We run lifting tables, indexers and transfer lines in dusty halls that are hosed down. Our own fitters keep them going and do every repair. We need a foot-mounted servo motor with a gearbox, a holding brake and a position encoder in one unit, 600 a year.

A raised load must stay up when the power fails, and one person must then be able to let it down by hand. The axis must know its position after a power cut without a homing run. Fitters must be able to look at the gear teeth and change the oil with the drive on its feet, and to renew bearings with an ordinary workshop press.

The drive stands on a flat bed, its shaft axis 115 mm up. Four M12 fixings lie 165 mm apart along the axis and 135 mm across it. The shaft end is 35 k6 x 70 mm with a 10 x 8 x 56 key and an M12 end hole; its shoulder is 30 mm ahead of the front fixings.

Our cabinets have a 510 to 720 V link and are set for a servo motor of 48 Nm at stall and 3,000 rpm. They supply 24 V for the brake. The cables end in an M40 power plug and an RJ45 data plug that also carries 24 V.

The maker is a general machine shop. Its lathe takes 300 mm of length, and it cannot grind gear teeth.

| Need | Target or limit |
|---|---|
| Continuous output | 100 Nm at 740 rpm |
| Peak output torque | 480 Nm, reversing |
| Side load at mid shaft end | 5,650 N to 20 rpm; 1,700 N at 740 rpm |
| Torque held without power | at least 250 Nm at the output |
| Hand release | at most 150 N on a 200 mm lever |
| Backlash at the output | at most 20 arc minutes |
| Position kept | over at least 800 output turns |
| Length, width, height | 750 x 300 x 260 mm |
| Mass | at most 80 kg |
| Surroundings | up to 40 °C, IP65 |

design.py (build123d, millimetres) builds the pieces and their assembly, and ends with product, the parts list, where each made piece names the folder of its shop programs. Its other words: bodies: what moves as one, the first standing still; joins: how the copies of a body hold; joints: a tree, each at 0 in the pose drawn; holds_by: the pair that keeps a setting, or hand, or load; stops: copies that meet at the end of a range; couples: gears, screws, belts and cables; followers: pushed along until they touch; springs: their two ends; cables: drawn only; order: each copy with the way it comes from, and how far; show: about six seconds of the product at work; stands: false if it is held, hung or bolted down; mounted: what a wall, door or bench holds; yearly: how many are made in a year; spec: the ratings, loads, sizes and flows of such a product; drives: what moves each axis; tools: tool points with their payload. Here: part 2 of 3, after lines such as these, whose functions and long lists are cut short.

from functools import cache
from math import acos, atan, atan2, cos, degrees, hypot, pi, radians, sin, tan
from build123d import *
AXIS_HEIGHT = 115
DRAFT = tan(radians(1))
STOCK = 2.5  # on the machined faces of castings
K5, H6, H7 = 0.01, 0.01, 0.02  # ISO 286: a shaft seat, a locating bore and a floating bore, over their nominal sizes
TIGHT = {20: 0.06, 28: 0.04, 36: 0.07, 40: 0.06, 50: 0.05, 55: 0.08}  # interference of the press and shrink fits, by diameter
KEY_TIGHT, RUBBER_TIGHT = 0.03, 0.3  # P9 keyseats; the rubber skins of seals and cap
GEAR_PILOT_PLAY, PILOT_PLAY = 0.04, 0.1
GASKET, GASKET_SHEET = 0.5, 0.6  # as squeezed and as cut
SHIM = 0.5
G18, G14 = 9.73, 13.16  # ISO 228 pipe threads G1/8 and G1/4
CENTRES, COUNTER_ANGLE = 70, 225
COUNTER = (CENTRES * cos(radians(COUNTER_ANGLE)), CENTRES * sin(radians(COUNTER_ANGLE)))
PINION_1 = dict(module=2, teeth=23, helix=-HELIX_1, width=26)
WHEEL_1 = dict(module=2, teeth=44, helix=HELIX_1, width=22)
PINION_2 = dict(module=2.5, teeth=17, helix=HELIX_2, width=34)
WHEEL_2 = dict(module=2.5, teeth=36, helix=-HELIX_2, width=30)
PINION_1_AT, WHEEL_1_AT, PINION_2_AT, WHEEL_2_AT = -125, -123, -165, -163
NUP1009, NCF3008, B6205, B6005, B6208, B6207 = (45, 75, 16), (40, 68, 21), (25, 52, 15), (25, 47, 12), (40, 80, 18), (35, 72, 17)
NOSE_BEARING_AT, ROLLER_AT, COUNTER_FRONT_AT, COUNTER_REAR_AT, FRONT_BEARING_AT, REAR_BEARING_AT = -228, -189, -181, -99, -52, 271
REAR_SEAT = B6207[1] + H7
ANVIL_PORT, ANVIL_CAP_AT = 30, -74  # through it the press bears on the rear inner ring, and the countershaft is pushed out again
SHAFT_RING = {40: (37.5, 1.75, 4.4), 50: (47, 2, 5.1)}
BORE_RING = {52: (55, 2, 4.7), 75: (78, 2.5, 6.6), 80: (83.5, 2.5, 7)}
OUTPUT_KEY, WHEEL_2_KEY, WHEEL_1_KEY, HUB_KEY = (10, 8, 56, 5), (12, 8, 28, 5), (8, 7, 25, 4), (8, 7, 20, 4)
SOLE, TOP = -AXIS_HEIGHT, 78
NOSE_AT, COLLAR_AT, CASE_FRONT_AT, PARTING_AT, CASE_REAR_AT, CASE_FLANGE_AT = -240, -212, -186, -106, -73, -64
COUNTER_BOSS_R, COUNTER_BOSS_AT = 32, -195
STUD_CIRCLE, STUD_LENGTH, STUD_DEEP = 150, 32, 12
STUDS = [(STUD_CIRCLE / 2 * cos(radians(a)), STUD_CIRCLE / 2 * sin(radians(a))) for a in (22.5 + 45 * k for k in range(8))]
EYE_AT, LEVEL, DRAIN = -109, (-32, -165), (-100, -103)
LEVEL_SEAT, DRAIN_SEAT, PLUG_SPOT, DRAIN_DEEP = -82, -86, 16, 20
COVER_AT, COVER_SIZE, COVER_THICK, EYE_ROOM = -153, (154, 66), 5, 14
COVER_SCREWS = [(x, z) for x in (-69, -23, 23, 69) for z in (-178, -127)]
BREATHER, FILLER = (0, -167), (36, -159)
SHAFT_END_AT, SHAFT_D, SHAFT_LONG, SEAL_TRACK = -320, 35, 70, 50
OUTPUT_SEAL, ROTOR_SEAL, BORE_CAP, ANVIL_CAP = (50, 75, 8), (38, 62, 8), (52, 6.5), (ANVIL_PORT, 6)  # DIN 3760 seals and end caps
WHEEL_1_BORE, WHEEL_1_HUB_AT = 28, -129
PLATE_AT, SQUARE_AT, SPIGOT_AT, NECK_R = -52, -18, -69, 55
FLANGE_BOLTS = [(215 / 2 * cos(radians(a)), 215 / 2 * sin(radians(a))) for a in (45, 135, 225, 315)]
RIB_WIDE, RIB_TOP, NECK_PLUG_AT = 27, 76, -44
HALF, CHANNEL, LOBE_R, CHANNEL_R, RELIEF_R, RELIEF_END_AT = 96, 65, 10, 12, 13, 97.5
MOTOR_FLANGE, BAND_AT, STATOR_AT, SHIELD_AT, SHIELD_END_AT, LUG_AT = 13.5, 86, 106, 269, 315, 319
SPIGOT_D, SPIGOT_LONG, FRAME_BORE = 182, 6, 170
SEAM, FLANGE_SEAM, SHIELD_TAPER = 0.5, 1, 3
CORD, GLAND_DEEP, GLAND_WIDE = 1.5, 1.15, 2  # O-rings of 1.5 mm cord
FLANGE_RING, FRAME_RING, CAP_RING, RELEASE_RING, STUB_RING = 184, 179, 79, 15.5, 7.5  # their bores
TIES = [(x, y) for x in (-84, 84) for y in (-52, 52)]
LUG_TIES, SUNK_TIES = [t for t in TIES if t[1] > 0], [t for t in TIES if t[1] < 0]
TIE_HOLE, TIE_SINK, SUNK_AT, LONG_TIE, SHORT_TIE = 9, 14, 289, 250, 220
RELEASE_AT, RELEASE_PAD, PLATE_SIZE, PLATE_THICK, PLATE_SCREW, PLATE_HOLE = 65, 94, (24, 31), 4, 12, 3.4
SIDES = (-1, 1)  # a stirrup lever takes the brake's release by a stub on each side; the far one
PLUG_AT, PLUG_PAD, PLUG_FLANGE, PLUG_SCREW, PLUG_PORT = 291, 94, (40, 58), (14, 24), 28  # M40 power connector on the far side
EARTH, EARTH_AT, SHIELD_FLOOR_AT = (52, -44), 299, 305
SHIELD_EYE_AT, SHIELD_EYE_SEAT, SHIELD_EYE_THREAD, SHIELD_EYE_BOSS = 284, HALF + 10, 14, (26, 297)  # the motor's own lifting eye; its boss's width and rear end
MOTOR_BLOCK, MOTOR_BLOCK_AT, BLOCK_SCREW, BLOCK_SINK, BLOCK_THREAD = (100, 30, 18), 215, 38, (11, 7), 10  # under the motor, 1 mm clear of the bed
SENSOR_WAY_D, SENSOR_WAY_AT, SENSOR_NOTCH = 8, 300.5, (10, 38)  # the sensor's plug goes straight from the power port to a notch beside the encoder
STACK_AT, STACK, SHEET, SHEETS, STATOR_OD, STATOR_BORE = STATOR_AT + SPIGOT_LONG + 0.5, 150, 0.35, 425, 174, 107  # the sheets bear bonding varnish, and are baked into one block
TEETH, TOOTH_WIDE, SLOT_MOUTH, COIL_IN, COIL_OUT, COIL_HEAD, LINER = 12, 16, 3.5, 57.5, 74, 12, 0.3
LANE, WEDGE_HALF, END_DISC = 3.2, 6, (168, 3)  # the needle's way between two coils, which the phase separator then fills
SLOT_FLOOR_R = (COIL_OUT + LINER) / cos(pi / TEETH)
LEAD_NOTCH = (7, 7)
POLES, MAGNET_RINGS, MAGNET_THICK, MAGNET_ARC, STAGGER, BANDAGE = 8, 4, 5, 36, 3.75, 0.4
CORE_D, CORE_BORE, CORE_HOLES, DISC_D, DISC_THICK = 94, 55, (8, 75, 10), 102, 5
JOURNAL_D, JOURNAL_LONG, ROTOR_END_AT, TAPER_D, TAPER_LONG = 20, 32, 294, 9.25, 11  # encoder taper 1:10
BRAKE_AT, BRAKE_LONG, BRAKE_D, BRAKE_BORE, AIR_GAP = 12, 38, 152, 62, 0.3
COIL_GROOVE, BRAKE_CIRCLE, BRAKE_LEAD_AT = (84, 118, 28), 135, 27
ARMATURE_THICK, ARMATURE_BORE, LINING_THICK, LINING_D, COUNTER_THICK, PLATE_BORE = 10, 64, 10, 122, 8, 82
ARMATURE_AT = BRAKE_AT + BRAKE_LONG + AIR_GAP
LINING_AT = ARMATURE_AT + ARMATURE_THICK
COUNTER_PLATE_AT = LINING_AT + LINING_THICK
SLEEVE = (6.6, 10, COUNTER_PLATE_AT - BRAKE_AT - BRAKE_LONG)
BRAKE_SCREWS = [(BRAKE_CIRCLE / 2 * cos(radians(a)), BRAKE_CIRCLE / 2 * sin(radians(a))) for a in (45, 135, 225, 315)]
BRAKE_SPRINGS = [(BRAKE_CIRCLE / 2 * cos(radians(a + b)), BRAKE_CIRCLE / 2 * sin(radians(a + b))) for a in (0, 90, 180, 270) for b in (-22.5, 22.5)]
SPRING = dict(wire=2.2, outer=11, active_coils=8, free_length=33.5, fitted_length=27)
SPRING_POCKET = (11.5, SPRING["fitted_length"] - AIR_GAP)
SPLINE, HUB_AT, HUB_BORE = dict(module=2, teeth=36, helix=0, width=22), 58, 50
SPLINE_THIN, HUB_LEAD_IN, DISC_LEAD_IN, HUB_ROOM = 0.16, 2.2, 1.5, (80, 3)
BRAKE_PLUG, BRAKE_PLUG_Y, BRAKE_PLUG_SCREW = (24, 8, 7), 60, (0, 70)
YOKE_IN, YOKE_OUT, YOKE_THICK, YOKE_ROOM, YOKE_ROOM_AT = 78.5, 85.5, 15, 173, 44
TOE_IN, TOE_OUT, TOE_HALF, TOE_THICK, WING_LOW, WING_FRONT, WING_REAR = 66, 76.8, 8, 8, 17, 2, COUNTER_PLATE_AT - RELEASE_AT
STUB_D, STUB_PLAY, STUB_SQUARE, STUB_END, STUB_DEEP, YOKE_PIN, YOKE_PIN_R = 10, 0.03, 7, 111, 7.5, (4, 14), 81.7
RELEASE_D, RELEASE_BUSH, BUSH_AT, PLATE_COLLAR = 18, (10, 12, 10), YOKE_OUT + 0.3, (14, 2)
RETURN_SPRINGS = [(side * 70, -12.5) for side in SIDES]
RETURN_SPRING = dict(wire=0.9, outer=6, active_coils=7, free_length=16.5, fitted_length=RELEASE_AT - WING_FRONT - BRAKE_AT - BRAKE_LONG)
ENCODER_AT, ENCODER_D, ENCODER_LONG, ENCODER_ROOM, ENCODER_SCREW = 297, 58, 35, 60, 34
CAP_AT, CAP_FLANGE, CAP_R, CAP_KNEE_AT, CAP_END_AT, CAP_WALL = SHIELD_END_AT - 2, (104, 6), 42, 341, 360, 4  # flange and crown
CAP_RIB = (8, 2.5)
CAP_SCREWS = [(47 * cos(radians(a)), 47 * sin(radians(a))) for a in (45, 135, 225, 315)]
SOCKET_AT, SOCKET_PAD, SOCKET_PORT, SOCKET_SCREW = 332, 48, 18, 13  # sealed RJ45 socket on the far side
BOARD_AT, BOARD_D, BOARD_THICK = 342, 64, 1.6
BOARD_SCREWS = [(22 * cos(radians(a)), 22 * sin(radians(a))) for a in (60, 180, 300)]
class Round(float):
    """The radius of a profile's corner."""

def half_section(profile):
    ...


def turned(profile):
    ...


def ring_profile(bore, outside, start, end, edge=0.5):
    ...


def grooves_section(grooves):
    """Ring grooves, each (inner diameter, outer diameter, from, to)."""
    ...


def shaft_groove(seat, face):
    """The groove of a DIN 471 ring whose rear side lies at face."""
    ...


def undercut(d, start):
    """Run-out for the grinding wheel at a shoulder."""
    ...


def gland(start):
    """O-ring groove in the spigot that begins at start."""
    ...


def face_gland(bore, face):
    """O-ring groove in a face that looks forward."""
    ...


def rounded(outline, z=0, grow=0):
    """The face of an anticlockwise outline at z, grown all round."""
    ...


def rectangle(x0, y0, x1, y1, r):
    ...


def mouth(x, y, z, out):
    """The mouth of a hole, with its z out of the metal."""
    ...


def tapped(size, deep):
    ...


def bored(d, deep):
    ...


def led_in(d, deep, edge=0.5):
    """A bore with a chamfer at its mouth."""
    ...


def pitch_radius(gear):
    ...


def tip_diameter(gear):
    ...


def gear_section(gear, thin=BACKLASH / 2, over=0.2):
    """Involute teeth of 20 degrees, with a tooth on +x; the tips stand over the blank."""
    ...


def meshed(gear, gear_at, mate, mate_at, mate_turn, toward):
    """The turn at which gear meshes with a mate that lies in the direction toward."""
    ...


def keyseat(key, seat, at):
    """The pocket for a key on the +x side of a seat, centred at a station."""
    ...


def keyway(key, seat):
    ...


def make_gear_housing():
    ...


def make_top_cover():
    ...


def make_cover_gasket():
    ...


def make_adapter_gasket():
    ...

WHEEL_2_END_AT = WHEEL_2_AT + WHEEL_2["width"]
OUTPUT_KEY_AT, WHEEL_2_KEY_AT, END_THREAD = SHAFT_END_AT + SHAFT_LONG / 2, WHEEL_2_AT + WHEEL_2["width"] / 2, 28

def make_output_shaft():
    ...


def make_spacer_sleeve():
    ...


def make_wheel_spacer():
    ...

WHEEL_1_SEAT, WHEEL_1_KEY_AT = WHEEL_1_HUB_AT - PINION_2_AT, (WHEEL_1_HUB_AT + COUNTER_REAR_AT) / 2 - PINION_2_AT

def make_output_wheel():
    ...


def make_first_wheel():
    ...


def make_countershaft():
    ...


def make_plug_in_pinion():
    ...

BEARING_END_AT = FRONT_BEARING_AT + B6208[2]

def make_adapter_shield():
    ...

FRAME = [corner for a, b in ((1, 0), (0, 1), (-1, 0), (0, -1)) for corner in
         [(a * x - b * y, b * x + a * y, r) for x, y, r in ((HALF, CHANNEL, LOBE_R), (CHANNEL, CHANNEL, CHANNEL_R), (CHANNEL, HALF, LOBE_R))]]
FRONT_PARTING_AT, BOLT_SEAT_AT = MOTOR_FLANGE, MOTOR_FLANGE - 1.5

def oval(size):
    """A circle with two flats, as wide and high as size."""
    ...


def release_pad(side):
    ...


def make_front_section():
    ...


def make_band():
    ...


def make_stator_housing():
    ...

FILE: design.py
def make_motor_block():
    """The unbolted drive rests on it instead of tipping back."""
    with BuildPart() as piece:
        add(block(MOTOR_BLOCK))
        with Locations((-BLOCK_SCREW, 0), (BLOCK_SCREW, 0)):
            Hole(6.6 / 2)
        with Locations((-BLOCK_SCREW, 0, MOTOR_BLOCK[2]), (BLOCK_SCREW, 0, MOTOR_BLOCK[2])):
            add(bored(*BLOCK_SINK), mode=Mode.SUBTRACT)
    return piece.part


SHIELD_PARTING_AT, HUB_FACE_AT, WAVE_THICK = SHIELD_AT - STOCK, REAR_BEARING_AT - 1, 3
WAVE_FLOOR_AT = REAR_BEARING_AT + B6207[2] + WAVE_THICK
SHIELD_ROOM = [(0, SHIELD_AT - 10), (FRAME_BORE + 1, SHIELD_AT - 10), (FRAME_BORE - 1.5, SHIELD_FLOOR_AT, Round(4)), (108, SHIELD_FLOOR_AT, Round(2)), (107, 294, Round(3)), (87, 290, Round(3)), (85.5, HUB_FACE_AT - 2),
               (B6207[1] - 4, HUB_FACE_AT - 2), (B6207[1] - 5.5, WAVE_FLOOR_AT - 2), (36, WAVE_FLOOR_AT - 2), (35, ENCODER_AT + 1), (0, ENCODER_AT + 1)]
SHIELD_SKIN = [(0, SHIELD_AT - SPIGOT_LONG), (SPIGOT_D - PILOT_PLAY, SHIELD_AT - SPIGOT_LONG, 0.8), (SPIGOT_D - PILOT_PLAY, SHIELD_AT), (260, SHIELD_AT), (260, LUG_AT), (0, LUG_AT)]
SHIELD_FRONT_BORE = [(0, HUB_FACE_AT - 3), (100, HUB_FACE_AT - 3), (100, HUB_FACE_AT), (B6207[1] + 1.6, HUB_FACE_AT), (REAR_SEAT, HUB_FACE_AT + 0.8), (REAR_SEAT, WAVE_FLOOR_AT), (40, WAVE_FLOOR_AT),
                     (40, ENCODER_AT), (0, ENCODER_AT)]
SHIELD_REAR_BORE = [(0, ENCODER_AT - 1), (ENCODER_ROOM, ENCODER_AT - 1), (ENCODER_ROOM, CAP_AT), (CAP_FLANGE[0] + 0.1, CAP_AT), (CAP_FLANGE[0] + 0.1, LUG_AT), (0, LUG_AT)]
PLUG_SCREWS = [(y, PLUG_AT + z) for y in (-PLUG_SCREW[1], PLUG_SCREW[1]) for z in (-PLUG_SCREW[0], PLUG_SCREW[0])]
CAP_THREAD, PLUG_THREAD, EARTH_THREAD, EARTH_SPOT, COUPLING_THREAD, PAD_HALF = 8, 7, 9, 18, 6, 31
SENSOR_NOTCH_R = SENSOR_NOTCH[1] - SENSOR_NOTCH[0] / 2


@cache
def shield_outside():
    with BuildPart(mode=Mode.PRIVATE) as crown:
        revolve(half_section([(0, SHIELD_END_AT), (184, SHIELD_END_AT, Round(20)), (206, SHIELD_END_AT - 2.5, Round(30)), (240, SHIELD_END_AT - 9), (240, LUG_AT + 5), (0, LUG_AT + 5)]), Axis.Z)
        for x, y in LUG_TIES:
            x0, x1 = sorted((x * 71 / 84, x * 1.4))
            loft([rounded(rectangle(x0, y - 12, x1, y + 30, 10), z, grow) for z, grow in ((SHIELD_END_AT - 10, 1), (LUG_AT + 5, 0))], ruled=True, mode=Mode.SUBTRACT)
    with BuildPart() as shield:
        long = LUG_AT + 2 - SHIELD_PARTING_AT
        loft([rounded(FRAME, SHIELD_PARTING_AT + long * share, 0.4 - long * share * DRAFT - SHIELD_TAPER * share ** 2) for share in (0, 0.5, 1)])
        loft([rounded(rectangle(70, 1 - PAD_HALF, HALF + 0.2, PAD_HALF - 1, 2), SHIELD_PARTING_AT + rise, -rise * DRAFT) for rise in (0, long)], ruled=True)  # stock for the connector's pad
        eye_half = SHIELD_EYE_BOSS[0] / 2
        loft([rounded(rectangle(-eye_half, 88, eye_half, SHIELD_EYE_SEAT + STOCK, 3), z, (SHIELD_PARTING_AT - z) * DRAFT) for z in (SHIELD_PARTING_AT, SHIELD_EYE_BOSS[1])], ruled=True)  # the lifting eye's boss
        add(crown.part, mode=Mode.SUBTRACT)
        revolve(half_section([(0, SHIELD_AT), (SPIGOT_D + 5, SHIELD_AT), (SPIGOT_D + 4, SHIELD_AT - SPIGOT_LONG - 2), (0, SHIELD_AT - SPIGOT_LONG - 2)]), Axis.Z)
        revolve(half_section([(0, ENCODER_AT + 1), (ENCODER_ROOM - 5, ENCODER_AT + 1, Round(3)), (ENCODER_ROOM - 4, LUG_AT), (0, LUG_AT)]), Axis.Z, mode=Mode.SUBTRACT)
    return shield.part


def shield_core():
    with BuildPart() as core:
        revolve(half_section(SHIELD_ROOM), Axis.Z)
        with Locations((*EARTH, EARTH_AT - 2)):
            Cone(7, 8, 10, align=(Align.CENTER, Align.CENTER, Align.MIN), mode=Mode.SUBTRACT)
    return core.part


def make_rear_shield():
    with BuildPart() as shield:
        add(shield_outside())
        add(shield_core(), mode=Mode.SUBTRACT)
        revolve(half_section(SHIELD_SKIN), Axis.Z, mode=Mode.INTERSECT)
        for section in (half_section(SHIELD_FRONT_BORE), half_section(SHIELD_REAR_BORE), *grooves_section([gland(SHIELD_AT - SPIGOT_LONG)])):
            revolve(section, Axis.Z, mode=Mode.SUBTRACT)
        with Locations((PLUG_PAD, 0, PLUG_AT)):
            Box(5, 2 * PAD_HALF, 70, align=(Align.MIN, Align.CENTER, Align.CENTER), mode=Mode.SUBTRACT)
        with Locations((0, SHIELD_EYE_SEAT, SHIELD_EYE_AT)):
            Box(40, 5, 60, align=(Align.CENTER, Align.MIN, Align.CENTER), mode=Mode.SUBTRACT)
        with BuildSketch(Plane.XY.offset(CAP_AT)):
            SlotCenterPoint((SENSOR_NOTCH_R - 5, 0), (SENSOR_NOTCH_R, 0), SENSOR_NOTCH[0])
        extrude(amount=ENCODER_AT - 1 - CAP_AT, mode=Mode.SUBTRACT)
        for hole, mouths in (
            (bored(TIE_HOLE, 60), [mouth(x, y, LUG_AT, (0, 0, 1)) for x, y in TIES]),
            (bored(TIE_SINK, LUG_AT - SUNK_AT), [mouth(x, y, LUG_AT, (0, 0, 1)) for x, y in SUNK_TIES]),
            (tapped(4, CAP_THREAD), [mouth(x, y, CAP_AT, (0, 0, 1)) for x, y in CAP_SCREWS]),
            (tapped(3, COUPLING_THREAD), [mouth(0, y, CAP_AT, (0, 0, 1)) for y in (-ENCODER_SCREW, ENCODER_SCREW)]),
            (bored(SENSOR_WAY_D, PLUG_PAD - SENSOR_NOTCH_R), [mouth(PLUG_PAD, 0, SENSOR_WAY_AT, (1, 0, 0))]),
            (bored(EARTH_SPOT, 2), [mouth(*EARTH, EARTH_AT - 2, (0, 0, -1))]),
            (tapped(5, EARTH_THREAD), [mouth(*EARTH, EARTH_AT, (0, 0, -1))]),
            (bored(PLUG_PORT, 15), [mouth(PLUG_PAD, 0, PLUG_AT, (1, 0, 0))]),
            (tapped(4, PLUG_THREAD), [mouth(PLUG_PAD, y, z, (1, 0, 0)) for y, z in PLUG_SCREWS]),
            (tapped(8, SHIELD_EYE_THREAD), [mouth(0, SHIELD_EYE_SEAT, SHIELD_EYE_AT, (0, 1, 0))]),
        ):
            with Locations(*mouths):
                add(hole, mode=Mode.SUBTRACT)
    return shield.part


CAP_SHOULDER_AT, CAP_CEILING_AT = CAP_AT + CAP_FLANGE[1], CAP_END_AT - CAP_WALL
CAP_GLAND = face_gland(CAP_RING, CAP_AT)
BOSS_AT, BOARD_THREAD, SOCKET_THREAD = BOARD_AT + BOARD_THICK, 5.5, 6


@cache
def cap_outside():
    with BuildPart() as cap:
        revolve(half_section([(0, CAP_SHOULDER_AT), (2 * CAP_R, CAP_SHOULDER_AT), (2 * CAP_R - 2, CAP_KNEE_AT), (2 * CAP_R - 22, CAP_END_AT - 3), (2 * CAP_R - 46, CAP_END_AT), (0, CAP_END_AT)]), Axis.Z)
        fillet(cap.edges().filter_by(GeomType.CIRCLE).filter_by(lambda e: e.center().Z > CAP_KNEE_AT - 1), 6)
        revolve(half_section([(0, CAP_AT - 2), (CAP_FLANGE[0] + 4, CAP_AT - 2), (CAP_FLANGE[0] + 3.6, CAP_SHOULDER_AT), (0, CAP_SHOULDER_AT)]), Axis.Z)
        loft([rounded(rectangle(28, -19, SOCKET_PAD + 2, 19, 3), CAP_SHOULDER_AT), rounded(rectangle(28, -18, SOCKET_PAD + 1.5, 18, 3), SOCKET_AT + 14)], ruled=True)
        rib = rectangle(CAP_R - 8, -CAP_RIB[0] / 2, CAP_R + CAP_RIB[1], CAP_RIB[0] / 2, 2)
        for angle in (90, 180, 270):
            loft([Rot(Z=angle) * rounded(rib, z, grow) for z, grow in ((CAP_SHOULDER_AT, 0), (CAP_KNEE_AT + 2, -1))], ruled=True)
    return cap.part


def cap_core():
    inside = 2 * (CAP_R - CAP_WALL)
    with BuildPart() as core:
        revolve(half_section([(0, CAP_AT - 3), (inside, CAP_AT - 3), (inside - 2, CAP_KNEE_AT - 1, Round(4)), (inside - 19, CAP_CEILING_AT - 2.5, Round(4)), (inside - 39, CAP_CEILING_AT),
                              (0, CAP_CEILING_AT)]), Axis.Z)
        with Locations(*[(x, y, BOSS_AT - 1.5) for x, y in BOARD_SCREWS]):
            Cone(4, 4.5, 14.5, align=(Align.CENTER, Align.CENTER, Align.MIN), mode=Mode.SUBTRACT)
    return core.part


def make_encoder_cap():
    with BuildPart() as cap:
        add(cap_outside())
        add(cap_core(), mode=Mode.SUBTRACT)
        revolve(half_section([(0, CAP_AT), (CAP_FLANGE[0], CAP_AT), (CAP_FLANGE[0], CAP_SHOULDER_AT + 1), (120, CAP_SHOULDER_AT + 1), (120, CAP_END_AT), (0, CAP_END_AT)]), Axis.Z, mode=Mode.INTERSECT)
        revolve(grooves_section([CAP_GLAND]), Axis.Z, mode=Mode.SUBTRACT)
        with Locations((SOCKET_PAD, 0, CAP_SHOULDER_AT + 1)):
            Box(5, 50, 40, align=(Align.MIN, Align.CENTER, Align.MIN), mode=Mode.SUBTRACT)
        for hole, mouths in (
            (bored(4.5, 10), [mouth(x, y, CAP_SHOULDER_AT, (0, 0, 1)) for x, y in CAP_SCREWS]),
            (bored(10, 2), [mouth(x, y, BOSS_AT, (0, 0, 1)) for x, y in BOARD_SCREWS]),
            (tapped(3, BOARD_THREAD), [mouth(x, y, BOSS_AT, (0, 0, -1)) for x, y in BOARD_SCREWS]),
            (bored(SOCKET_PORT, 16), [mouth(SOCKET_PAD, 0, SOCKET_AT, (1, 0, 0))]),
            (tapped(3, SOCKET_THREAD), [mouth(SOCKET_PAD, y, SOCKET_AT, (1, 0, 0)) for y in (-SOCKET_SCREW, SOCKET_SCREW)]),
        ):
            with Locations(*mouths):
                add(hole, mode=Mode.SUBTRACT)
    return cap.part


def make_interface_board():
    with BuildPart() as board:
        with BuildSketch():
            Circle(BOARD_D / 2)
            with Locations(*[(x, -y) for x, y in BOARD_SCREWS]):
                Circle(1.6, mode=Mode.SUBTRACT)
        extrude(amount=BOARD_THICK)
    return board.part


# ---------------------------------------------------------------- stator and rotor

SLOT_HALF = pi / TEETH


def beside_tooth(s):
    """The point on a tooth's flank at s along the tooth, for a slot that lies on +x."""
    return s * cos(SLOT_HALF) + TOOTH_WIDE / 2 * sin(SLOT_HALF), s * sin(SLOT_HALF) - TOOTH_WIDE / 2 * cos(SLOT_HALF)


def across_tooth(s, y):
    """The point at s along the tooth and y from the middle of the slot."""
    return (s - y * sin(SLOT_HALF)) / cos(SLOT_HALF), y


def both_sides(side, tip):
    return [(x, -y) for x, y in side] + [(tip, 0)] + side[::-1]


SLOT_SIDE = [(STATOR_BORE / 2 - 1, SLOT_MOUTH / 2), (STATOR_BORE / 2 + 1.5, SLOT_MOUTH / 2), beside_tooth(COIL_IN - 1), beside_tooth(COIL_OUT + LINER)]
NOTCH = rectangle(-LEAD_NOTCH[0] / 2, STATOR_OD / 2 - LEAD_NOTCH[1], LEAD_NOTCH[0] / 2, STATOR_OD / 2 + 4, 2)


def slot_outline(k):
    """The slot that follows tooth k, open to the bore."""
    turn = (2 * k + 1) * SLOT_HALF
    return [(x * cos(turn) - y * sin(turn), x * sin(turn) + y * cos(turn)) for x, y in both_sides(SLOT_SIDE, SLOT_FLOOR_R)]


def stator_sheet(outside, thick):
    with BuildPart() as sheet:
        with BuildSketch():
            Circle(outside / 2)
            Circle(STATOR_BORE / 2, mode=Mode.SUBTRACT)
            for k in range(TEETH):
                Polygon(*slot_outline(k), align=None, mode=Mode.SUBTRACT)
            add(rounded(NOTCH), mode=Mode.SUBTRACT)
        extrude(amount=thick)
    return sheet.part


def make_stator_lamination():
    return stator_sheet(STATOR_OD, SHEET)


def make_end_disc():
    """It keeps the coils' heads off the ends of the stack."""
    return stator_sheet(*END_DISC)


def make_slot_liner():
    """One folded strip lines the slot from tip to tip, and runs on through the end discs."""
    with BuildPart() as liner:
        with BuildSketch():
            slot = Polygon(*both_sides(SLOT_SIDE[1:], SLOT_FLOOR_R), align=None)
            offset(slot, -LINER, kind=Kind.INTERSECTION, mode=Mode.SUBTRACT)
            Rectangle(2 * COIL_IN, SLOT_MOUTH, mode=Mode.SUBTRACT)
        extrude(amount=STACK + 2 * END_DISC[1])
    return liner.part


def make_phase_separator():
    """Its web parts the two coils of a slot and their heads; its wedge closes the slot's mouth."""
    side = [(STATOR_BORE / 2 + 2, LANE / 2), (COIL_IN - 0.7, WEDGE_HALF), across_tooth(COIL_IN, WEDGE_HALF), across_tooth(COIL_IN, LANE / 2), across_tooth(COIL_OUT, LANE / 2)]
    with BuildPart() as separator:
        with BuildSketch():
            Polygon(*both_sides(side, across_tooth(COIL_OUT, 0)[0]), align=None)
        extrude(amount=STACK + 2 * COIL_HEAD)
    return separator.part


def coil_section(s):
    """The outline of a coil at s from the axis."""
    half_wide = s * tan(SLOT_HALF) - LANE / 2 / cos(SLOT_HALF)
    return Plane.YZ.offset(s) * rounded(rectangle(-half_wide, -COIL_HEAD, half_wide, STACK + COIL_HEAD, 9))


def make_stator_coil():
    with BuildPart() as coil:
        loft([coil_section(s) for s in (COIL_IN, COIL_OUT)], ruled=True)
        with Locations((COIL_IN, 0, STACK / 2)):
            Box(40, TOOTH_WIDE + 2 * LINER, STACK + 2 * END_DISC[1], mode=Mode.SUBTRACT)
    return coil.part


def block(size):
    with BuildPart() as piece:
        Box(*size, align=(Align.CENTER, Align.CENTER, Align.MIN))
    return piece.part


PINION_FACE_AT, HUB_END_AT, DISC_AT = PINION_1_AT + PINION_1["width"], HUB_AT + SPLINE["width"], STACK_AT - DISC_THICK
HUB_KEY_AT, ENCODER_THREAD, CORE_SEAT, TAPER_END_AT = HUB_AT + SPLINE["width"] / 2, 12, CORE_BORE + TIGHT[CORE_BORE], ROTOR_END_AT - TAPER_LONG - 1
# The lathe takes 300 mm, so the shaft is two lengths shrunk together; one solid core, in place of a stack of sheets, is shrunk over both and splints the joint
# The core's skin loses about 15 W. The joined shaft is trued between its end bores before the core goes on, and the rotor is balanced at its discs.
TAIL_AT, TAIL_SPIGOT, TAIL_DEEP, TAIL_SHOULDER_AT = STACK_AT + STACK / 2, 36, 50, STACK_AT + STACK + DISC_THICK + 1
TAIL_VENT, TAIL_VENT_AT, BEARING_LEAD_IN = 3, TAIL_AT - TAIL_DEEP - 0.5, B6208[0] - 0.2
HUB_FIT, TAIL_FIT = HUB_BORE + TIGHT[HUB_BORE], TAIL_SPIGOT + TIGHT[TAIL_SPIGOT]
ROTOR_SHAFT = [(0, PINION_FACE_AT + JOURNAL_LONG + 2), (JOURNAL_D, PINION_FACE_AT + JOURNAL_LONG + 2), (JOURNAL_D, PINION_FACE_AT, 0.8), (ROTOR_SEAL[0], PINION_FACE_AT, 1.5),
               (ROTOR_SEAL[0], FRONT_BEARING_AT - 6), (BEARING_LEAD_IN, FRONT_BEARING_AT - 6, 0.3), (BEARING_LEAD_IN, FRONT_BEARING_AT - 1.5), (B6208[0] + K5, FRONT_BEARING_AT - 0.5),
               (B6208[0] + K5, BEARING_END_AT), (48, BEARING_END_AT, 0.5), (48, HUB_AT - 6),
               (HUB_FIT, HUB_AT - 6, 0.5), (HUB_FIT, HUB_END_AT), (62, HUB_END_AT, 0.5), (62, DISC_AT, 0.5), (CORE_SEAT, DISC_AT), (CORE_SEAT, TAIL_AT, 1),
               (TAIL_SPIGOT, TAIL_AT, 1), (TAIL_SPIGOT, TAIL_AT - TAIL_DEEP - 2), (0, TAIL_AT - TAIL_DEEP - 2)]
ROTOR_GROOVES = [shaft_groove(B6208[0], FRONT_BEARING_AT), undercut(B6208[0], BEARING_END_AT - 2), shaft_groove(HUB_BORE, HUB_AT), undercut(CORE_BORE, DISC_AT)]
ROTOR_TAIL = [(0, TAIL_AT - TAIL_DEEP), (TAIL_FIT, TAIL_AT - TAIL_DEEP, 1), (TAIL_FIT, TAIL_AT), (CORE_SEAT, TAIL_AT, 0.5), (CORE_SEAT, TAIL_SHOULDER_AT, 1),
              (42, TAIL_SHOULDER_AT), (42, REAR_BEARING_AT, 0.3), (B6207[0] + K5, REAR_BEARING_AT), (B6207[0] + K5, REAR_BEARING_AT + B6207[2], 1), (28, REAR_BEARING_AT + B6207[2]),
              (28, ROTOR_END_AT, 0.5), (TAPER_D, ROTOR_END_AT), (TAPER_D - (TAPER_LONG + 1) / 10, TAPER_END_AT), (0, TAPER_END_AT)]
TAIL_GROOVES = [undercut(B6207[0], REAR_BEARING_AT), undercut(TAIL_SPIGOT, TAIL_AT - 2)]


def make_rotor_shaft():
    with BuildPart() as shaft:
        revolve(half_section(ROTOR_SHAFT), Axis.Z)
        revolve(grooves_section(ROTOR_GROOVES), Axis.Z, mode=Mode.SUBTRACT)
        add(keyseat(HUB_KEY, HUB_BORE, HUB_KEY_AT), mode=Mode.SUBTRACT)
        with Locations(mouth(CORE_BORE / 2 + 1, 0, TAIL_VENT_AT, (1, 0, 0))):
            add(bored(TAIL_VENT, 14), mode=Mode.SUBTRACT)
    return shaft.part


def make_rotor_tail():
    with BuildPart() as tail:
        revolve(half_section(ROTOR_TAIL), Axis.Z)
        revolve(grooves_section(TAIL_GROOVES), Axis.Z, mode=Mode.SUBTRACT)
        with Locations((0, 0, TAPER_END_AT)):
            add(tapped(5, ENCODER_THREAD), mode=Mode.SUBTRACT)
    return tail.part


ROTOR_CORE = ring_profile(CORE_BORE, CORE_D, 0, STACK)
BALANCE_DISC = ring_profile(CORE_BORE, DISC_D, 0, DISC_THICK)
MAGNET_LONG = STACK / MAGNET_RINGS


def make_rotor_core():
    with BuildPart() as core:
        revolve(half_section(ROTOR_CORE), Axis.Z)
        with PolarLocations(CORE_HOLES[1] / 2, CORE_HOLES[0]):
            Hole(CORE_HOLES[2] / 2)
    return core.part


def make_balance_disc():
    return turned(BALANCE_DISC)


def make_magnet():
    with BuildPart() as magnet:
        revolve(grooves_section([(CORE_D, CORE_D + 2 * MAGNET_THICK, 0.25, MAGNET_LONG - 0.25)]), Axis.Z, MAGNET_ARC)
    return magnet.part


def tube(bore, outside, long):
    with BuildPart() as piece:
        revolve(grooves_section([(bore, outside, 0, long)]), Axis.Z)
    return piece.part


def make_bandage():
    return tube(CORE_D + 2 * MAGNET_THICK, CORE_D + 2 * (MAGNET_THICK + BANDAGE), STACK)


# ---------------------------------------------------------------- brake

BRAKE_BODY = ring_profile(BRAKE_BORE, BRAKE_D, 0, BRAKE_LONG)
ARMATURE = [*ring_profile(ARMATURE_BORE, BRAKE_D, 0, ARMATURE_THICK)[:3], (HUB_ROOM[0], ARMATURE_THICK, 0.5), (HUB_ROOM[0], ARMATURE_THICK - HUB_ROOM[1]), (ARMATURE_BORE, ARMATURE_THICK - HUB_ROOM[1])]
BRAKE_HUB = [(HUB_BORE, 0, 0.8), (tip_diameter(SPLINE), 0, HUB_LEAD_IN), (tip_diameter(SPLINE), SPLINE["width"]), (HUB_BORE, SPLINE["width"], 0.8)]
COUNTER_PLATE = ring_profile(PLATE_BORE, BRAKE_D, 0, COUNTER_THICK)
GUIDE_SLEEVE = [(SLEEVE[0], 0), (SLEEVE[1], 0, 0.3), (SLEEVE[1], SLEEVE[2], 0.3), (SLEEVE[0], SLEEVE[2])]
GUIDE_HOLE, LEAD_HOLE, RETURN_HOLE = 10.2, 6, 6.5


def make_brake_body():
    with BuildPart() as body:
        revolve(half_section(BRAKE_BODY), Axis.Z)
        revolve(grooves_section([(*COIL_GROOVE[:2], BRAKE_LONG - COIL_GROOVE[2], BRAKE_LONG)]), Axis.Z, mode=Mode.SUBTRACT)
        with Locations(*BRAKE_SCREWS):
            Hole(SLEEVE[0] / 2)
        with Locations(*[(x, y, BRAKE_LONG) for x, y in BRAKE_SPRINGS]):
            add(bored(*SPRING_POCKET), mode=Mode.SUBTRACT)
        with Locations(mouth(0, BRAKE_D / 2, BRAKE_LEAD_AT - BRAKE_AT, (0, 1, 0))):
            add(bored(LEAD_HOLE, 20), mode=Mode.SUBTRACT)
    return body.part


def make_brake_coil():
    return tube(COIL_GROOVE[0] + 0.4, COIL_GROOVE[1] - 0.4, COIL_GROOVE[2] - 2)


def coil_spring(size):
    return tube(size["outer"] - 2 * size["wire"], size["outer"], size["fitted_length"])


def make_brake_spring():
    return coil_spring(SPRING)


def make_return_spring():
    return coil_spring(RETURN_SPRING)


def make_armature():
    with BuildPart() as armature:
        revolve(half_section(ARMATURE), Axis.Z)
        with Locations(*BRAKE_SCREWS):
            Hole(GUIDE_HOLE / 2)
        with Locations(*RETURN_SPRINGS):
            Hole(RETURN_HOLE / 2)
    return armature.part


def make_counter_plate():
    with BuildPart() as plate:
        revolve(half_section(COUNTER_PLATE), Axis.Z)
        with Locations(*BRAKE_SCREWS):
            Hole(SLEEVE[0] / 2)
        with Locations(BRAKE_PLUG_SCREW):
            Hole(3 / 2)
    return plate.part

def make_brake_plug():
    """Both halves as latched, with the ear that they are screwed by."""
    ear = BRAKE_PLUG_SCREW[1] - BRAKE_PLUG_Y
    with BuildPart() as plug:
        with BuildSketch():
            SlotCenterPoint((0, ear / 2), (0, ear), 8)
            with Locations((0, ear)):
                Circle(1.7, mode=Mode.SUBTRACT)
        extrude(amount=2)
        add(block(BRAKE_PLUG))
    return plug.part


def make_guide_sleeve():
    return turned(GUIDE_SLEEVE)


def make_brake_hub():
    with BuildPart() as hub:
        extrude(gear_section(SPLINE, SPLINE_THIN), SPLINE["width"])
        revolve(half_section(BRAKE_HUB), Axis.Z, mode=Mode.INTERSECT)
        extrude(keyway(HUB_KEY, HUB_BORE), 50, both=True, mode=Mode.SUBTRACT)
    return hub.part


def make_friction_disc():
    with BuildPart() as disc:
        Cylinder(LINING_D / 2, LINING_THICK, align=(Align.CENTER, Align.CENTER, Align.MIN))
        extrude(gear_section(SPLINE, thin=-0.1, over=0.4), LINING_THICK, mode=Mode.SUBTRACT)
        with Locations((0, 0, LINING_THICK)):
            add(led_in(2 * (pitch_radius(SPLINE) - SPLINE["module"]), LINING_THICK, DISC_LEAD_IN), mode=Mode.SUBTRACT)
    return disc.part


def yoke_outline():
    with BuildSketch() as yoke:
        Circle(YOKE_OUT)
        Circle(YOKE_IN, mode=Mode.SUBTRACT)
        Rectangle(200, 100, align=(Align.CENTER, Align.MIN), mode=Mode.SUBTRACT)
        Rectangle(2 * YOKE_OUT, 2 * TOE_HALF)
        Rectangle(2 * YOKE_IN + 4, WING_LOW, align=(Align.CENTER, Align.MAX))
        Rectangle(2 * TOE_IN, 2 * WING_LOW + 2, mode=Mode.SUBTRACT)
    return yoke.sketch


# The milled steps of toes and wings: the side of the yoke, the height left there, and from and to across the toe
YOKE_CUTTER = 6
YOKE_STEPS = [(-1, TOE_THICK / 2, -WING_LOW - 3, TOE_HALF + 4), (-1, WING_FRONT, -WING_LOW - 3, -TOE_HALF), (1, WING_REAR, -WING_LOW - 3, TOE_HALF + 4), (1, TOE_THICK / 2, -TOE_HALF, TOE_HALF + 4)]


def make_release_yoke():
    with BuildPart() as yoke:
        extrude(yoke_outline(), YOKE_THICK / 2, both=True)
        for way, high, start, end in YOKE_STEPS:
            extrude(rounded(rectangle(-TOE_OUT, start, TOE_OUT, end, YOKE_CUTTER / 2), way * high), YOKE_THICK, (0, 0, way), mode=Mode.SUBTRACT)
        with Locations(*[mouth(side * YOKE_OUT, 0, 0, (side, 0, 0)) for side in SIDES]):
            add([led_in(STUB_D, STUB_DEEP, 0.3), bored(STUB_D - 0.2, STUB_DEEP + 0.5)], mode=Mode.SUBTRACT)
        with Locations(*[(side * YOKE_PIN_R, 0) for side in SIDES]):
            Hole(YOKE_PIN[0] / 2)
    return yoke.part


# The release shaft lies along z, with z the distance from the motor's axis.
STUB_START, STUB_FIT, SQUARE_LONG = YOKE_OUT - STUB_DEEP + 0.2, STUB_D - STUB_PLAY, 8
RELEASE_SHAFT = [(0, STUB_START), (STUB_FIT, STUB_START, 0.5), (STUB_FIT, STUB_END, 0.5), (0, STUB_END)]
STUB_GLAND_AT = BUSH_AT + RELEASE_BUSH[2] + 0.8
STUB_GLAND = (STUB_D - 2 * GLAND_DEEP, STUB_D + 1, STUB_GLAND_AT, STUB_GLAND_AT + GLAND_WIDE)


def make_release_shaft():
    with BuildPart() as shaft:
        revolve(half_section(RELEASE_SHAFT), Axis.Z)
        revolve(grooves_section([STUB_GLAND]), Axis.Z, mode=Mode.SUBTRACT)
        with BuildSketch(Plane.XY.offset(STUB_END)):
            Circle(STUB_D)
            Rectangle(STUB_SQUARE, STUB_SQUARE, mode=Mode.SUBTRACT)
        extrude(amount=-SQUARE_LONG, mode=Mode.SUBTRACT)
        with Locations((0, 0, YOKE_PIN_R)):
            Cylinder(YOKE_PIN[0] / 2, 20, rotation=(0, 90, 0), mode=Mode.SUBTRACT)
    return shaft.part


# The oval plate is a bearing flange: it lies on its pad at z = 0, and its spigot carries the bush through the wall.
PLATE_START, PLATE_END, PLATE_FIT, PLATE_WAY = BUSH_AT - RELEASE_PAD, PLATE_THICK + PLATE_COLLAR[1], RELEASE_D - STUB_PLAY, STUB_D + 0.1
OVAL_PLATE = [(RELEASE_BUSH[1], PLATE_START, 0.3), (PLATE_FIT, PLATE_START, 0.5), (PLATE_FIT, 0), (PLATE_SIZE[1], 0), (PLATE_SIZE[1], PLATE_THICK), (PLATE_COLLAR[0], PLATE_THICK),
              (PLATE_COLLAR[0], PLATE_END, 0.5), (PLATE_WAY, PLATE_END, 0.5), (PLATE_WAY, PLATE_START + RELEASE_BUSH[2]), (RELEASE_BUSH[1], PLATE_START + RELEASE_BUSH[2])]
RELEASE_GLAND = (RELEASE_D - 2 * GLAND_DEEP, RELEASE_D + 1, -3 - GLAND_WIDE, -3)


def make_oval_plate():
    with BuildPart() as plate:
        revolve(half_section(OVAL_PLATE), Axis.Z)
        revolve(grooves_section([RELEASE_GLAND]), Axis.Z, mode=Mode.SUBTRACT)
        extrude(oval(PLATE_SIZE), 10, both=True, mode=Mode.INTERSECT)
        with Locations((0, -PLATE_SCREW), (0, PLATE_SCREW)):
            Hole(PLATE_HOLE / 2)
    return plate.part


def make_release_bush():
    return turned(ring_profile(RELEASE_BUSH[0] + 0.01, RELEASE_BUSH[1] + 0.03, 0, RELEASE_BUSH[2], 0.25))


# ---------------------------------------------------------------- standard parts

HEADS = {3: (5.5, 2.5), 4: (7, 3), 5: (8.5, 4), 6: (10, 5), 8: (13, 6), 12: (18, 10)}


def shank(d, long):
    return [(0, -long), (d, -long, min(0.6, 0.12 * d)), (d, 0)]


def hexagon(across, z=0):
    with BuildSketch(Plane.XY.offset(z)) as shape:
        RegularPolygon(across / 2, 6, major_radius=False)
    return shape.sketch


def cap_screw(d, long):
    head, key = HEADS[d]
    with BuildPart() as screw:
        revolve(half_section([*shank(d, long), (head, 0), (head, d, 0.1 * d), (0, d)]), Axis.Z)
        extrude(hexagon(key, d), -0.55 * d, mode=Mode.SUBTRACT)
    return screw.part


def make_plate_screw():
    with BuildPart() as screw:
        revolve(half_section([*shank(3, 8), (5.7, 0), (5.7, 0.25), (4.7, 1.15, Round(2)), (2.5, 1.65), (0, 1.65)]), Axis.Z)
        extrude(hexagon(2, 1.65), -1.1, mode=Mode.SUBTRACT)
    return screw.part


def make_cover_screw():
    with BuildPart() as screw:
        extrude(hexagon(10), 4)
        revolve(half_section([(0, 0), (11.6, 0, 0.7), (11.6, 4, 0.7), (0, 4)]), Axis.Z, mode=Mode.INTERSECT)
        revolve(half_section([*shank(6, 16), (0, 0)]), Axis.Z)
    return screw.part


def make_stud():
    return turned([(0, -STUD_LENGTH), (8, -STUD_LENGTH, 0.6), (8, 0, 0.6), (0, 0)])


def make_nut():
    with BuildPart() as nut:
        extrude(hexagon(13), 6.8)
        revolve(half_section([(8, 0), (15.1, 0, 0.9), (15.1, 6.8, 0.9), (8, 6.8)]), Axis.Z, mode=Mode.INTERSECT)
    return nut.part


def make_yoke_pin():
    d, long = YOKE_PIN
    with BuildPart() as pin:
        revolve(half_section([(0.6 * d, 0), (d, 0, 0.3), (d, long, 0.3), (0.6 * d, long)]), Axis.Z)
        Box(d, 0.3, 2 * long, align=(Align.MIN, Align.CENTER, Align.CENTER), mode=Mode.SUBTRACT)
    return pin.part


def key(size):
    with BuildPart() as piece:
        with BuildSketch(Plane((-size[3], 0, 0), (0, 0, 1), (1, 0, 0))):
            SlotOverall(size[2], size[0])
        extrude(amount=size[1])
    return piece.part


def race(size):
    """Pitch diameter, ball diameter and the two rings' shoulders."""
    bore, outside, _ = size
    return (bore + outside) / 2, 0.29 * (outside - bore), bore + 0.32 * (outside - bore), outside - 0.32 * (outside - bore)


def rolling_places(size, spacing=1.55):
    pitch, ball, _, _ = race(size)
    return [Pos(Z=size[2] / 2) * place for place in PolarLocations(pitch / 2, int(pi * pitch / ball / spacing))]


def inner_ring(size):
    """A ball bearing's inner ring with its balls."""
    _, ball, shoulder, _ = race(size)
    with BuildPart() as ring:
        revolve(half_section(ring_profile(size[0], shoulder, 0, size[2])), Axis.Z)
        with Locations(*rolling_places(size)):
            Sphere(ball / 2, rotation=(0, -90, 0))
    return ring.part


def outer_ring(size):
    pitch, ball, _, shoulder = race(size)
    with BuildPart() as ring:
        revolve(half_section(ring_profile(shoulder, size[1], 0, size[2])), Axis.Z)
        with Locations((0, 0, size[2] / 2)):
            Torus(pitch / 2, ball / 2 + 0.04, mode=Mode.SUBTRACT)
    return ring.part


def roller_inner(size, spacing):
    """A roller bearing's inner ring with its rollers."""
    _, roller, shoulder, _ = race(size)
    with BuildPart() as ring:
        revolve(half_section(ring_profile(size[0], shoulder, 0, size[2])), Axis.Z)
        with Locations(*rolling_places(size, spacing)):
            Cylinder(roller / 2, 0.6 * size[2])
    return ring.part


def roller_outer(size, locating):
    """A roller bearing's outer ring; a locating one has a rib on each side of the rollers."""
    pitch, roller, _, shoulder = race(size)
    rib = 0.2 * size[2] - 0.05
    with BuildPart() as ring:
        revolve(half_section(ring_profile(shoulder, size[1], 0, size[2])), Axis.Z)
        revolve(grooves_section([(pitch, pitch + roller + 0.06, rib * locating, size[2] - rib)]), Axis.Z, mode=Mode.SUBTRACT)
    return ring.part


def retaining_ring(groove, thick, wide, way):
    """way is 1 on a shaft and -1 in a bore."""
    seat, back = groove / 2, groove / 2 + way * wide
    with BuildPart() as ring:
        with BuildSketch():
            Circle(max(seat, back))
            Circle(min(seat, back), mode=Mode.SUBTRACT)
            with PolarLocations(seat + way * 4.2, 2, 90 - degrees(6 / seat), 4 * degrees(6 / seat)):
                Circle(2.8)
                Circle(1.2, mode=Mode.SUBTRACT)
            Rectangle(4, groove, align=(Align.CENTER, Align.MIN), mode=Mode.SUBTRACT)
        extrude(amount=thick)
    return ring.part


def lip_seal(size):
    """The closed back lies at z = 0, and the lip opens toward the oil."""
    bore, outside, wide = size[0], size[1] + RUBBER_TIGHT, size[2]
    return turned([(bore + 1, 0), (outside, 0, 0.5), (outside, wide), (outside - 4, wide), (outside - 4, 2), (bore + 5, 2), (bore + 5, wide - 2), (bore + 1.5, wide - 2), (bore - 0.4, wide - 3.5), (bore + 1, 2)])


def end_cap(size):
    d, wide = size[0] + RUBBER_TIGHT, size[1]
    return turned([(0, 0), (d, 0, 0.8), (d, wide), (d - 4, wide), (d - 4, 2), (0, 2)])


def o_ring(bore):
    with BuildPart() as ring:
        Torus((bore + CORD) / 2, CORD / 2)
    return ring.part


def make_wave_spring():
    return tube(63, 71, WAVE_THICK)


PLUG_SIZES, BREATHER_THREAD = {G18: (14, 5, 8), G14: (18, 6, 12)}, 8  # DIN 908: collar, key and length of thread


def screw_plug(thread):
    collar, key_size, long = PLUG_SIZES[thread]
    with BuildPart() as plug:
        revolve(half_section([*shank(thread, long), (collar, 0), (collar, 3, 0.5), (0, 3)]), Axis.Z)
        extrude(hexagon(key_size, 3), -5, mode=Mode.SUBTRACT)
    return plug.part


def make_breather():
    with BuildPart() as breather:
        revolve(half_section([(5, -BREATHER_THREAD), (G14, -BREATHER_THREAD, 0.5), (G14, 0), (20, 0), (20, 2, 0.5), (9, 2), (9, 10), (11.5, 10), (11.5, 16, 1.2), (7, 16), (7, 18, 0.6), (0, 18), (0, 13), (5, 13)]), Axis.Z)
        extrude(hexagon(13, 2), 7)
        Cylinder(2.5, 24, mode=Mode.SUBTRACT)
    return breather.part


def make_lifting_eye():
    with BuildPart() as eye:
        revolve(half_section([*shank(8, 13), (20, 0), (19, 3), (12, 7), (0, 7)]), Axis.Z)
        with Locations((0, 0, 18.5)):
            Torus(14, 4, rotation=(90, 0, 0))
    return eye.part


def make_encoder():
    """Its body, with the spring plate that couples it to the shield."""
    with BuildPart() as encoder:
        revolve(half_section([(16.2, 0), (ENCODER_D, 0, 1), (ENCODER_D, ENCODER_LONG, 1.5), (16.2, ENCODER_LONG)]), Axis.Z)
        with BuildSketch(Plane.XY.offset(CAP_AT - ENCODER_AT)):
            Circle(64.8 / 2)
            SlotCenterToCenter(2 * ENCODER_SCREW, 5.6, rotation=90)
            Circle(20, mode=Mode.SUBTRACT)
            with Locations((0, -ENCODER_SCREW), (0, ENCODER_SCREW)):
                Circle(1.6, mode=Mode.SUBTRACT)
        extrude(amount=1)
    return encoder.part


ENCODER_SCREW_AT = ROTOR_END_AT + 28


def make_encoder_shaft():
    return turned([(5.3, -TAPER_LONG), (TAPER_D - TAPER_LONG / 10, -TAPER_LONG), (TAPER_D, 0), (TAPER_D, 2), (16, 2), (16, 34), (10, 34), (10, ENCODER_SCREW_AT - ROTOR_END_AT), (5.3, ENCODER_SCREW_AT - ROTOR_END_AT)])


PLUG_HIGH = 38


def make_power_connector():
    """Angled receptacle with three phases, earth and two brake contacts; the flange lies on z = 0 and the barrel points along x, away from the signal plug's way."""
    with BuildPart() as plug:
        with BuildSketch():
            RectangleRounded(*PLUG_FLANGE, 4)
            with GridLocations(2 * PLUG_SCREW[0], 2 * PLUG_SCREW[1], 2, 2):
                Circle(2.15, mode=Mode.SUBTRACT)
        extrude(amount=4)
        revolve(half_section([(0, 4), (36, 4), (36, 12), (37.5, 12), (37.5, PLUG_HIGH + 19.5, 3), (0, PLUG_HIGH + 19.5)]), Axis.Z)
        with BuildPart(mode=Mode.PRIVATE) as barrel:
            revolve(half_section([(0, 0), (36, 0), (36, 30), (42, 30, 1), (42, 36, 1), (40, 36), (40, 56, 1), (35, 56), (35, 42), (0, 42)]), Axis.Z)
            for spots, pin in ((PolarLocations(10, 4), 3.6), (PolarLocations(11.5, 2, 45), 2)):
                with Locations((0, 0, 42)), spots:
                    Cylinder(pin / 2, 11, align=(Align.CENTER, Align.CENTER, Align.MIN))
        with Locations(Location((0, 0, PLUG_HIGH), (0, 90, 0))):
            add(barrel.part)
        Cylinder(PLUG_PORT / 2, 20, mode=Mode.SUBTRACT)
    return plug.part


def make_signal_socket():
    with BuildPart() as socket:
        with BuildSketch():
            RectangleRounded(22, 2 * SOCKET_SCREW + 7, 4)
            with Locations((0, -SOCKET_SCREW), (0, SOCKET_SCREW)):
                Circle(1.7, mode=Mode.SUBTRACT)
        extrude(amount=3)
        with BuildSketch(Plane.XY.offset(3)):
            RectangleRounded(20, 18, 3)
        extrude(amount=12)
        Cylinder(SOCKET_PORT / 2 - 0.2, 10, align=(Align.CENTER, Align.CENTER, Align.MAX))
        with Locations((0, 0, 15)):
            Box(11.9, 8.4, 24, mode=Mode.SUBTRACT)
    return socket.part


def make_earth_lug():
    with BuildPart() as lug:
        with BuildSketch():
            Circle(5)
            Rectangle(6, 14, align=(Align.CENTER, Align.MIN))
            Circle(2.65, mode=Mode.SUBTRACT)
        extrude(amount=1)
    return lug.part


# ---------------------------------------------------------------- places

MAIN = Plane((0, 0, AXIS_HEIGHT), (0, 1, 0), (1, 0, 0)).location


def at(z, x=0, y=0, turn=0):
    return MAIN * Location((x, y, z), (0, 0, turn))


def facing(x, y, z, out, across=None):
    return MAIN * Plane((x, y, z), x_dir=across, z_dir=out).location


def spot(x, y, z):
    return [z, x, y + AXIS_HEIGHT]


def round_spot(r, angle, z):
    return spot(r * cos(radians(angle)), r * sin(radians(angle)), z)


UP, DOWN, NEAR, FAR, FORWARD, ALONG = (0, 1, 0), (0, -1, 0), (-1, 0, 0), (1, 0, 0), (0, 0, -1), (0, 0, 1)
OUTPUT_TURN, EYE_TURN = 90, 10
COUNTER_TURN = meshed(PINION_2, PINION_2_AT, WHEEL_2, WHEEL_2_AT, OUTPUT_TURN, COUNTER_ANGLE - 180)
PINION_TURN = meshed(PINION_1, PINION_1_AT, WHEEL_1, WHEEL_1_AT, COUNTER_TURN, COUNTER_ANGLE)
COVER_TOP, GASKET_SUNK = TOP + GASKET + COVER_THICK, (GASKET_SHEET - GASKET) / 2
HEAD_AT, SENSOR_ANGLE, SENSOR_R = STACK_AT + STACK + COIL_HEAD, -60, (COIL_IN + COIL_OUT) / 2
BRAKE_END_AT, EARTH_ANGLE = COUNTER_PLATE_AT + COUNTER_THICK, degrees(atan2(EARTH[1], EARTH[0]))

if __name__ == "__main__":
    lamination, liner, coil, magnet, spring = make_stator_lamination(), make_slot_liner(), make_stator_coil(), make_magnet(), make_brake_spring()
    separator, end_disc, return_spring, release_bush, stub_ring = make_phase_separator(), make_end_disc(), make_return_spring(), make_release_bush(), o_ring(STUB_RING)
    disc, sleeve, stud, nut, cover_screw = make_balance_disc(), make_guide_sleeve(), make_stud(), make_nut(), make_cover_screw()
    lifting_eye, block_screw = make_lifting_eye(), cap_screw(6, 20)
    small_plug, frame_ring, ring_40 = screw_plug(G18), o_ring(FRAME_RING), retaining_ring(*SHAFT_RING[40], 1)
    release_shaft, yoke_pin, release_ring, oval_plate, plate_screw = make_release_shaft(), make_yoke_pin(), o_ring(RELEASE_RING), make_oval_plate(), make_plate_screw()
    flange_screw, brake_screw, connector_screw, cap_fixing = cap_screw(12, 30), cap_screw(6, 80), cap_screw(4, 10), cap_screw(4, 12)
    board_screw, socket_screw, long_tie, short_tie = cap_screw(3, 6), cap_screw(3, 8), cap_screw(8, LONG_TIE), cap_screw(8, SHORT_TIE)
    assembly = Compound(children=[
        at(0) * make_gear_housing(),  # Gear housing-1
        facing(0, TOP - GASKET_SUNK, COVER_AT, UP, FAR) * make_cover_gasket(),  # Cover gasket-1
        facing(0, TOP + GASKET, COVER_AT, UP, FAR) * make_top_cover(),  # Top cover-1
        *[facing(x, COVER_TOP, z, UP) * cover_screw for x, z in COVER_SCREWS],  # Cover screw
        facing(BREATHER[0], COVER_TOP, BREATHER[1], UP) * make_breather(),  # Breather-1
        facing(0, TOP, EYE_AT, UP, ALONG) * Rot(Z=EYE_TURN) * lifting_eye,  # Lifting eye-1
        facing(0, SHIELD_EYE_SEAT, SHIELD_EYE_AT, UP, ALONG) * Rot(Z=EYE_TURN) * lifting_eye,  # Lifting eye-2
        facing(0, RIB_TOP, NECK_PLUG_AT, UP) * screw_plug(G14),  # Large plug-1
        facing(DRAIN_SEAT, *DRAIN, NEAR) * small_plug,  # Small plug-1
        facing(FILLER[0], COVER_TOP, FILLER[1], UP) * small_plug,  # Small plug-2
        facing(LEVEL_SEAT, *LEVEL, NEAR) * small_plug,  # Small plug-3
        at(0, turn=OUTPUT_TURN) * make_output_shaft(),  # Output shaft-1
        at(OUTPUT_KEY_AT, 0, SHAFT_D / 2, OUTPUT_TURN) * key(OUTPUT_KEY),  # Output key-1
        at(WHEEL_2_KEY_AT, 0, NCF3008[0] / 2, OUTPUT_TURN) * key(WHEEL_2_KEY),  # Output wheel key-1
        at(WHEEL_2_AT, turn=OUTPUT_TURN) * make_output_wheel(),  # Output wheel-1
        at(NOSE_BEARING_AT) * roller_inner(NUP1009, spacing=1.3),  # Nose bearing inner-1
        at(NOSE_BEARING_AT) * roller_outer(NUP1009, locating=True),  # Nose bearing outer-1
        at(NOSE_BEARING_AT + NUP1009[2]) * make_spacer_sleeve(),  # Spacer sleeve-1
        at(ROLLER_AT) * roller_inner(NCF3008, spacing=1.04),  # Roller bearing inner-1
        at(ROLLER_AT) * roller_outer(NCF3008, locating=False),  # Roller bearing outer-1
        at(ROLLER_AT + NCF3008[2]) * make_wheel_spacer(),  # Wheel spacer-1
        at(WHEEL_2_END_AT) * ring_40,  # Shaft ring 40-1
        at(NOSE_BEARING_AT - SHIM) * tube(60, NUP1009[1] - 0.2, SHIM),  # Nose shim-1
        at(NOSE_BEARING_AT - SHIM - 2.5) * retaining_ring(*BORE_RING[75], -1),  # Bore ring 75-1
        at(NOSE_AT + 0.5) * lip_seal(OUTPUT_SEAL),  # Output seal-1
        at(PINION_2_AT, *COUNTER, COUNTER_TURN) * make_countershaft(),  # Countershaft-1
        at(PINION_2_AT + WHEEL_1_KEY_AT, *COUNTER, COUNTER_TURN) * Pos(X=WHEEL_1_BORE / 2) * key(WHEEL_1_KEY),  # First wheel key-1
        at(WHEEL_1_AT, *COUNTER, COUNTER_TURN) * make_first_wheel(),  # First wheel-1
        at(COUNTER_FRONT_AT, *COUNTER) * inner_ring(B6205),  # Pinion bearing inner-1
        at(COUNTER_FRONT_AT, *COUNTER) * outer_ring(B6205),  # Pinion bearing outer-1
        at(COUNTER_REAR_AT, *COUNTER) * inner_ring(B6005),  # Wheel bearing inner-1
        at(COUNTER_REAR_AT, *COUNTER) * outer_ring(B6005),  # Wheel bearing outer-1
        at(COUNTER_FRONT_AT - SHIM, *COUNTER) * tube(42, B6205[1] - 0.2, SHIM),  # Counter shim-1
        at(COUNTER_FRONT_AT - SHIM - 2, *COUNTER) * retaining_ring(*BORE_RING[52], -1),  # Bore ring 52-1
        at(COUNTER_BOSS_AT + 0.5, *COUNTER) * end_cap(BORE_CAP),  # Bore cap-1
        facing(*COUNTER, ANVIL_CAP_AT, FORWARD) * end_cap(ANVIL_CAP),  # Anvil cap-1
        at(CASE_FLANGE_AT - GASKET_SUNK) * make_adapter_gasket(),  # Adapter gasket-1
        at(0) * make_adapter_shield(),  # Adapter shield-1
        *[at(CASE_FLANGE_AT - STUD_DEEP + 0.5 + STUD_LENGTH, x, y) * stud for x, y in STUDS],  # Stud
        *[at(PLATE_AT, x, y) * nut for x, y in STUDS],  # Nut
        at(PINION_1_AT, turn=PINION_TURN) * make_plug_in_pinion(),  # Plug-in pinion-1
        facing(0, 0, SPIGOT_AT + 1 + ROTOR_SEAL[2], FORWARD) * lip_seal(ROTOR_SEAL),  # Rotor seal-1
        at(FRONT_BEARING_AT - 1.75) * ring_40,  # Shaft ring 40-2
        at(FRONT_BEARING_AT) * inner_ring(B6208),  # Front bearing inner-1
        at(FRONT_BEARING_AT) * outer_ring(B6208),  # Front bearing outer-1
        at(BEARING_END_AT) * retaining_ring(*BORE_RING[80], -1),  # Bore ring 80-1
        at(0) * make_front_section(),  # Front section-1
        at(GLAND_DEEP / 2) * o_ring(FLANGE_RING),  # Flange O-ring-1
        *[at(BOLT_SEAT_AT, x, y) * flange_screw for x, y in FLANGE_BOLTS],  # Flange screw
        at(BRAKE_AT) * make_brake_body(),  # Brake body-1
        at(BRAKE_AT + BRAKE_LONG - COIL_GROOVE[2]) * make_brake_coil(),  # Brake coil-1
        *[at(ARMATURE_AT - SPRING["fitted_length"], x, y) * spring for x, y in BRAKE_SPRINGS],  # Brake spring
        at(ARMATURE_AT) * make_armature(),  # Armature-1
        *[at(BRAKE_AT + BRAKE_LONG, x, y) * sleeve for x, y in BRAKE_SCREWS],  # Guide sleeve
        at(LINING_AT) * make_friction_disc(),  # Friction disc-1
        at(COUNTER_PLATE_AT) * make_counter_plate(),  # Counter plate-1
        *[at(BRAKE_END_AT, x, y) * brake_screw for x, y in BRAKE_SCREWS],  # Brake screw
        at(BRAKE_END_AT, 0, BRAKE_PLUG_Y) * make_brake_plug(),  # Brake plug-1
        at(BRAKE_END_AT + 2, *BRAKE_PLUG_SCREW) * socket_screw,  # Brake plug screw-1
        at(HUB_AT) * make_brake_hub(),  # Brake hub-1
        at(HUB_KEY_AT, HUB_BORE / 2) * key(HUB_KEY),  # Hub key-1
        at(HUB_AT - 2) * retaining_ring(*SHAFT_RING[50], 1),  # Shaft ring 50-1
        at(RELEASE_AT) * make_release_yoke(),  # Release yoke-1
        *[facing(0, 0, RELEASE_AT, (side, 0, 0), ALONG) * release_shaft for side in SIDES],  # Release shaft
        *[at(RELEASE_AT - YOKE_PIN[1] / 2, side * YOKE_PIN_R) * yoke_pin for side in SIDES],  # Yoke pin
        *[facing(side * (STUB_GLAND_AT + GLAND_WIDE / 2), 0, RELEASE_AT, (side, 0, 0)) * stub_ring for side in SIDES],  # Stub O-ring
        *[facing(side * (RELEASE_PAD + RELEASE_GLAND[2] + GLAND_WIDE / 2), 0, RELEASE_AT, (side, 0, 0)) * release_ring for side in SIDES],  # Release O-ring
        *[facing(side * BUSH_AT, 0, RELEASE_AT, (side, 0, 0)) * release_bush for side in SIDES],  # Release bush
        *[at(BRAKE_AT + BRAKE_LONG, x, y) * return_spring for x, y in RETURN_SPRINGS],  # Return spring
        *[MAIN * release_pad(side).location * oval_plate for side in SIDES],  # Oval plate
        *[facing(side * (RELEASE_PAD + PLATE_THICK), y, RELEASE_AT, (side, 0, 0)) * plate_screw for side in SIDES for y in (-PLATE_SCREW, PLATE_SCREW)],  # Plate screw
        at(0) * make_band(),  # Band-1
        at(0) * make_stator_housing(),  # Stator housing-1
